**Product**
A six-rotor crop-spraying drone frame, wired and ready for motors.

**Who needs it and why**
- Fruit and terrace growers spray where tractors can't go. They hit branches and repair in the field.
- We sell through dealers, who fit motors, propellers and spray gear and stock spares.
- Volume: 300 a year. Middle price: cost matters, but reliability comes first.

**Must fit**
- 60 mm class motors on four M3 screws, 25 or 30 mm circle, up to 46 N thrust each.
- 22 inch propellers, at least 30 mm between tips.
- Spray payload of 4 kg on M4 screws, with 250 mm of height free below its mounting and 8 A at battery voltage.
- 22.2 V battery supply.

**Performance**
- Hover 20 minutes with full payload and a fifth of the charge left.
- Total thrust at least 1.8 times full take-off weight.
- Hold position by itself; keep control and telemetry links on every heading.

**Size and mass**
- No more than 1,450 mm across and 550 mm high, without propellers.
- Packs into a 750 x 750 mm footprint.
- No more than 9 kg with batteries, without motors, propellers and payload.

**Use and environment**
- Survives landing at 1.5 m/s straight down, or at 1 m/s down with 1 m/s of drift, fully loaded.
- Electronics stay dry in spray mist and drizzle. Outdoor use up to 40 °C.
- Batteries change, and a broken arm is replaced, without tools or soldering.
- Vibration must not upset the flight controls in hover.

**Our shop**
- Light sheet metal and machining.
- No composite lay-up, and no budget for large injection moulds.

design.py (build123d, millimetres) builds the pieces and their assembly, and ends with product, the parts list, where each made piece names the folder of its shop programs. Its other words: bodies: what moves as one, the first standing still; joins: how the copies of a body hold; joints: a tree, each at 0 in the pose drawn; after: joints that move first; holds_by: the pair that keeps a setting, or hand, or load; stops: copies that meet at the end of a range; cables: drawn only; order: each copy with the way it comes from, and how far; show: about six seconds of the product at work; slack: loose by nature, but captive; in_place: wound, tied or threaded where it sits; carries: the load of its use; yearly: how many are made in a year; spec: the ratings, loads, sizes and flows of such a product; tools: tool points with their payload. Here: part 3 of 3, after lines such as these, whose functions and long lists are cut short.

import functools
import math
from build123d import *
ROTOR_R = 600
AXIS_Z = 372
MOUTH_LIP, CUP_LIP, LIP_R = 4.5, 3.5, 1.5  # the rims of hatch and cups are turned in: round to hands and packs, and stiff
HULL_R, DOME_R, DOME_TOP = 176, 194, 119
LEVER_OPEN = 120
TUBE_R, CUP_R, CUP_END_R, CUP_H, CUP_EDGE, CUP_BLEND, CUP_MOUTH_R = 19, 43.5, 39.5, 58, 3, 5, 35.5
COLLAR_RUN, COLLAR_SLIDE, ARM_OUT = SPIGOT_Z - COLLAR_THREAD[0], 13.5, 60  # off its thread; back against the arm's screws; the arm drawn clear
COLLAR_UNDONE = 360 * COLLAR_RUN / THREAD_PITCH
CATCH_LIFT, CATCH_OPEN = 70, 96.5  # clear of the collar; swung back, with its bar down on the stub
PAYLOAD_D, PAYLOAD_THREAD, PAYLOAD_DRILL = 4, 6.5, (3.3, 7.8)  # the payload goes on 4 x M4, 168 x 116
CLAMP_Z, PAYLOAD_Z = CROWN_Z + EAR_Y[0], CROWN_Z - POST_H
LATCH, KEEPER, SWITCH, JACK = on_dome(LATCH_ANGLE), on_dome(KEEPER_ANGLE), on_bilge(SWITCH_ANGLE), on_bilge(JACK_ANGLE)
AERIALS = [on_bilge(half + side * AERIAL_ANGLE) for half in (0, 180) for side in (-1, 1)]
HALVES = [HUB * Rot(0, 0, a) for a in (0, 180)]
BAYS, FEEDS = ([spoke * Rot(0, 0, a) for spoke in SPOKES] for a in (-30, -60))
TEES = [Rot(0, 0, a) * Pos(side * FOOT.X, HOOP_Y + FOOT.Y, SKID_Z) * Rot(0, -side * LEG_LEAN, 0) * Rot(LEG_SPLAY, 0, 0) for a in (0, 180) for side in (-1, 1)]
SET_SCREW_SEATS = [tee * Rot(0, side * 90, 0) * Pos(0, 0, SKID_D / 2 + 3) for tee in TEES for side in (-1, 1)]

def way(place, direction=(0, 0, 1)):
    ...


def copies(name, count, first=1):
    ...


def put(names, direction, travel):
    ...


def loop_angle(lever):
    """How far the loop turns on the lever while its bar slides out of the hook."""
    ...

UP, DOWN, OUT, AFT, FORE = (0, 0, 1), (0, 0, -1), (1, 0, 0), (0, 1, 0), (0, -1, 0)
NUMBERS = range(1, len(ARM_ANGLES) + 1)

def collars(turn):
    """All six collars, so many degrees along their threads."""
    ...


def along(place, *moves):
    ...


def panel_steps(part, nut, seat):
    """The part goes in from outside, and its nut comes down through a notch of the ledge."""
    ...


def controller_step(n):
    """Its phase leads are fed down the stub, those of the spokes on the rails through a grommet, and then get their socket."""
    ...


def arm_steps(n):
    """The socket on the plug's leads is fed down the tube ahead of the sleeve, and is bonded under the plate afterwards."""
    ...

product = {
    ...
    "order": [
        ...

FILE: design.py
        *[step for n, (part, seat) in enumerate(zip(["Payload socket-1", *copies("Control aerial", 2), *copies("Telemetry aerial", 2)], [JACK, *AERIALS]), 1)
          for step in panel_steps(part, f"Socket nut-{n}", seat)],
        *[controller_step(n) for n in NUMBERS],
        *[{"put": [name], "path": along(half, (0, 0, 15), (0, 20, 0), (0, 0, 90))} for name, half in zip(("Receiver-1", "Telemetry radio-1"), HALVES)],
        {"group": "board", "steps": [{"put": ["Power board-1"]}, put(copies("Board socket", 6), UP, 15), put(copies("Damper", 4), UP, 15),
                                     put("Flight controller-1", UP, 15)]},
        *[{"group": f"stop {n}", "steps": [{"put": [f"Pack stop-{n}"]}, put(f"Main plug-{n}", DOWN, 30), put(copies("Deck screw", 2, 7 + 2 * n), UP, 10),
                                           *[put("Grommet-1", UP, 10)] * (n - 1)]} for n in (1, 2)],
        # The main leads are soldered on the bench; board, sensors and stops then go in together, as they will lie, and the deck goes over them
        put(["@board", "@stop 1", "@stop 2", *copies("Current sensor", 2)], UP, 110),
        put(copies("Controller screw", 4), UP, 90), put(copies("Deck screw", 4, 5), UP, 70),
        *[{"put": [f"Branch plug-{n}"], "path": along(feed, (8, 0, 0), (0, 0, 100))} for n, feed in enumerate(FEEDS, 1)],
        put("Deck-1", UP, 90), put(copies("Deck screw", 4), UP, 70),
        put(copies("Gear saddle", 4), DOWN, 35), put(copies("Hoop", 2), DOWN, 40),
        *[put(names, DOWN, 25) for names in (copies("Gear clamp", 4), copies("Wave washer", 8), copies("Wing nut", 8))],
        # The skids go through the tees before their glue sets, and line them up on a flat table
        *[put(f"Tee-{n}", way(place, DOWN), 25) for n, place in enumerate(TEES, 1)],
        put(copies("Skid", 2), FORE, 450),
        *[put(f"Skid screw-{n}", way(seat), 8) for n, seat in enumerate(SET_SCREW_SEATS, 1)],
        {"put": ["Nut plate-1"], "path": [[0, 0, -MOUTH_LIP], [0, 20, 0], [0, 0, 20]]}, put("Body leaf-1", UP, 10), put(copies("Hinge screw", 2), UP, 10),
        put("Gasket-1", UP, 10),
        put(copies("Battery", 2), UP, 80), {"put": copies("Strap", 2), "in_place": "threaded"},
        put(copies("Main fuse", 2), UP, 20), put(copies("Battery socket", 2), UP, 60),
        {"group": "lid ring", "steps": [{"put": ["Lid ring-1"]}, put("Nut plate-2", UP, 10), put("Lid leaf-1", DOWN, 10),
                                        put(copies("Hinge screw", 2, 3), DOWN, 10)]},

        {"group": "lid", "steps": [{"put": ["Lid-1"]}, put("Satellite receiver-1", DOWN, 80), put("Keeper-1", way(KEEPER), 10),
                                   put("Nut plate-3", way(KEEPER, DOWN), 10), put(copies("Keeper screw", 2), way(KEEPER), 10),
                                   put("@lid ring", DOWN, 20)]},
        put("@lid", UP, 30), put("Hinge pin-1", OUT, 30),
        {"put": ["Latch base-1", "Latch lever-1", "Latch loop-1"], "path": [[1.3 * v for v in way(LATCH, AFT)], [15 * v for v in way(LATCH)]]},
        put(copies("Latch rivet", 2), way(LATCH), 10),
        *[step for n in NUMBERS for step in arm_steps(n)],
    ],
    "show": [
        *[{"move": {"latch": a, "loop": loop_angle(a)}, "seconds": 0.1} for a in (15, 30, 45, 60)],
        {"move": {"latch": LEVER_OPEN, "loop": 200}, "seconds": 0.3},
        {"move": {"lid": 120, **{f"catch {n}": CATCH_LIFT for n in NUMBERS}}, "seconds": 0.8},
        {"move": collars(COLLAR_UNDONE), "seconds": 0.9},
        {"move": {f"arm {n}": ARM_OUT for n in NUMBERS}, "seconds": 0.8},
        {"move": {f"arm {n}": 0 for n in NUMBERS}, "seconds": 0.8},
        {"move": collars(0), "seconds": 0.9},
        {"move": {"lid": 0, **{f"catch {n}": 0 for n in NUMBERS}}, "seconds": 0.7},
        {"move": {"latch": 60, "loop": loop_angle(60)}, "seconds": 0.3},
        *[{"move": {"latch": a, "loop": loop_angle(a)}, "seconds": 0.1} for a in (45, 30, 15, 0)],
    ],
    # The payload hangs on the threads of all four gear clamps; the tool point is the middle of their pattern
    "tools": [{"on": "Gear clamp-1", "at": [0, 0, AXIS_Z + PAYLOAD_Z], "payload_kg": 4}],
    # 8.0 kg in all, and 13.8 kg of the 14 at take-off, with 1800 g of motors and propellers and the rated 4 kg
    "spec": {"size": [2 * (ROTOR_R + CUP_R), None, AXIS_Z + DOME_TOP], "grams": 7850, "volts": 22.2,
             "mates": [["Motor plate-1", "PCD 25"], ["Motor plate-1", "PCD 30"], ["Gear clamp-1", f"M{PAYLOAD_D}"]],
             "loads": [{"on": "Motor plate-1", "newtons": 46, "way": UP}]},
    "carries": [{"on": copies("Gear clamp", 4), "newtons": 40}],
}
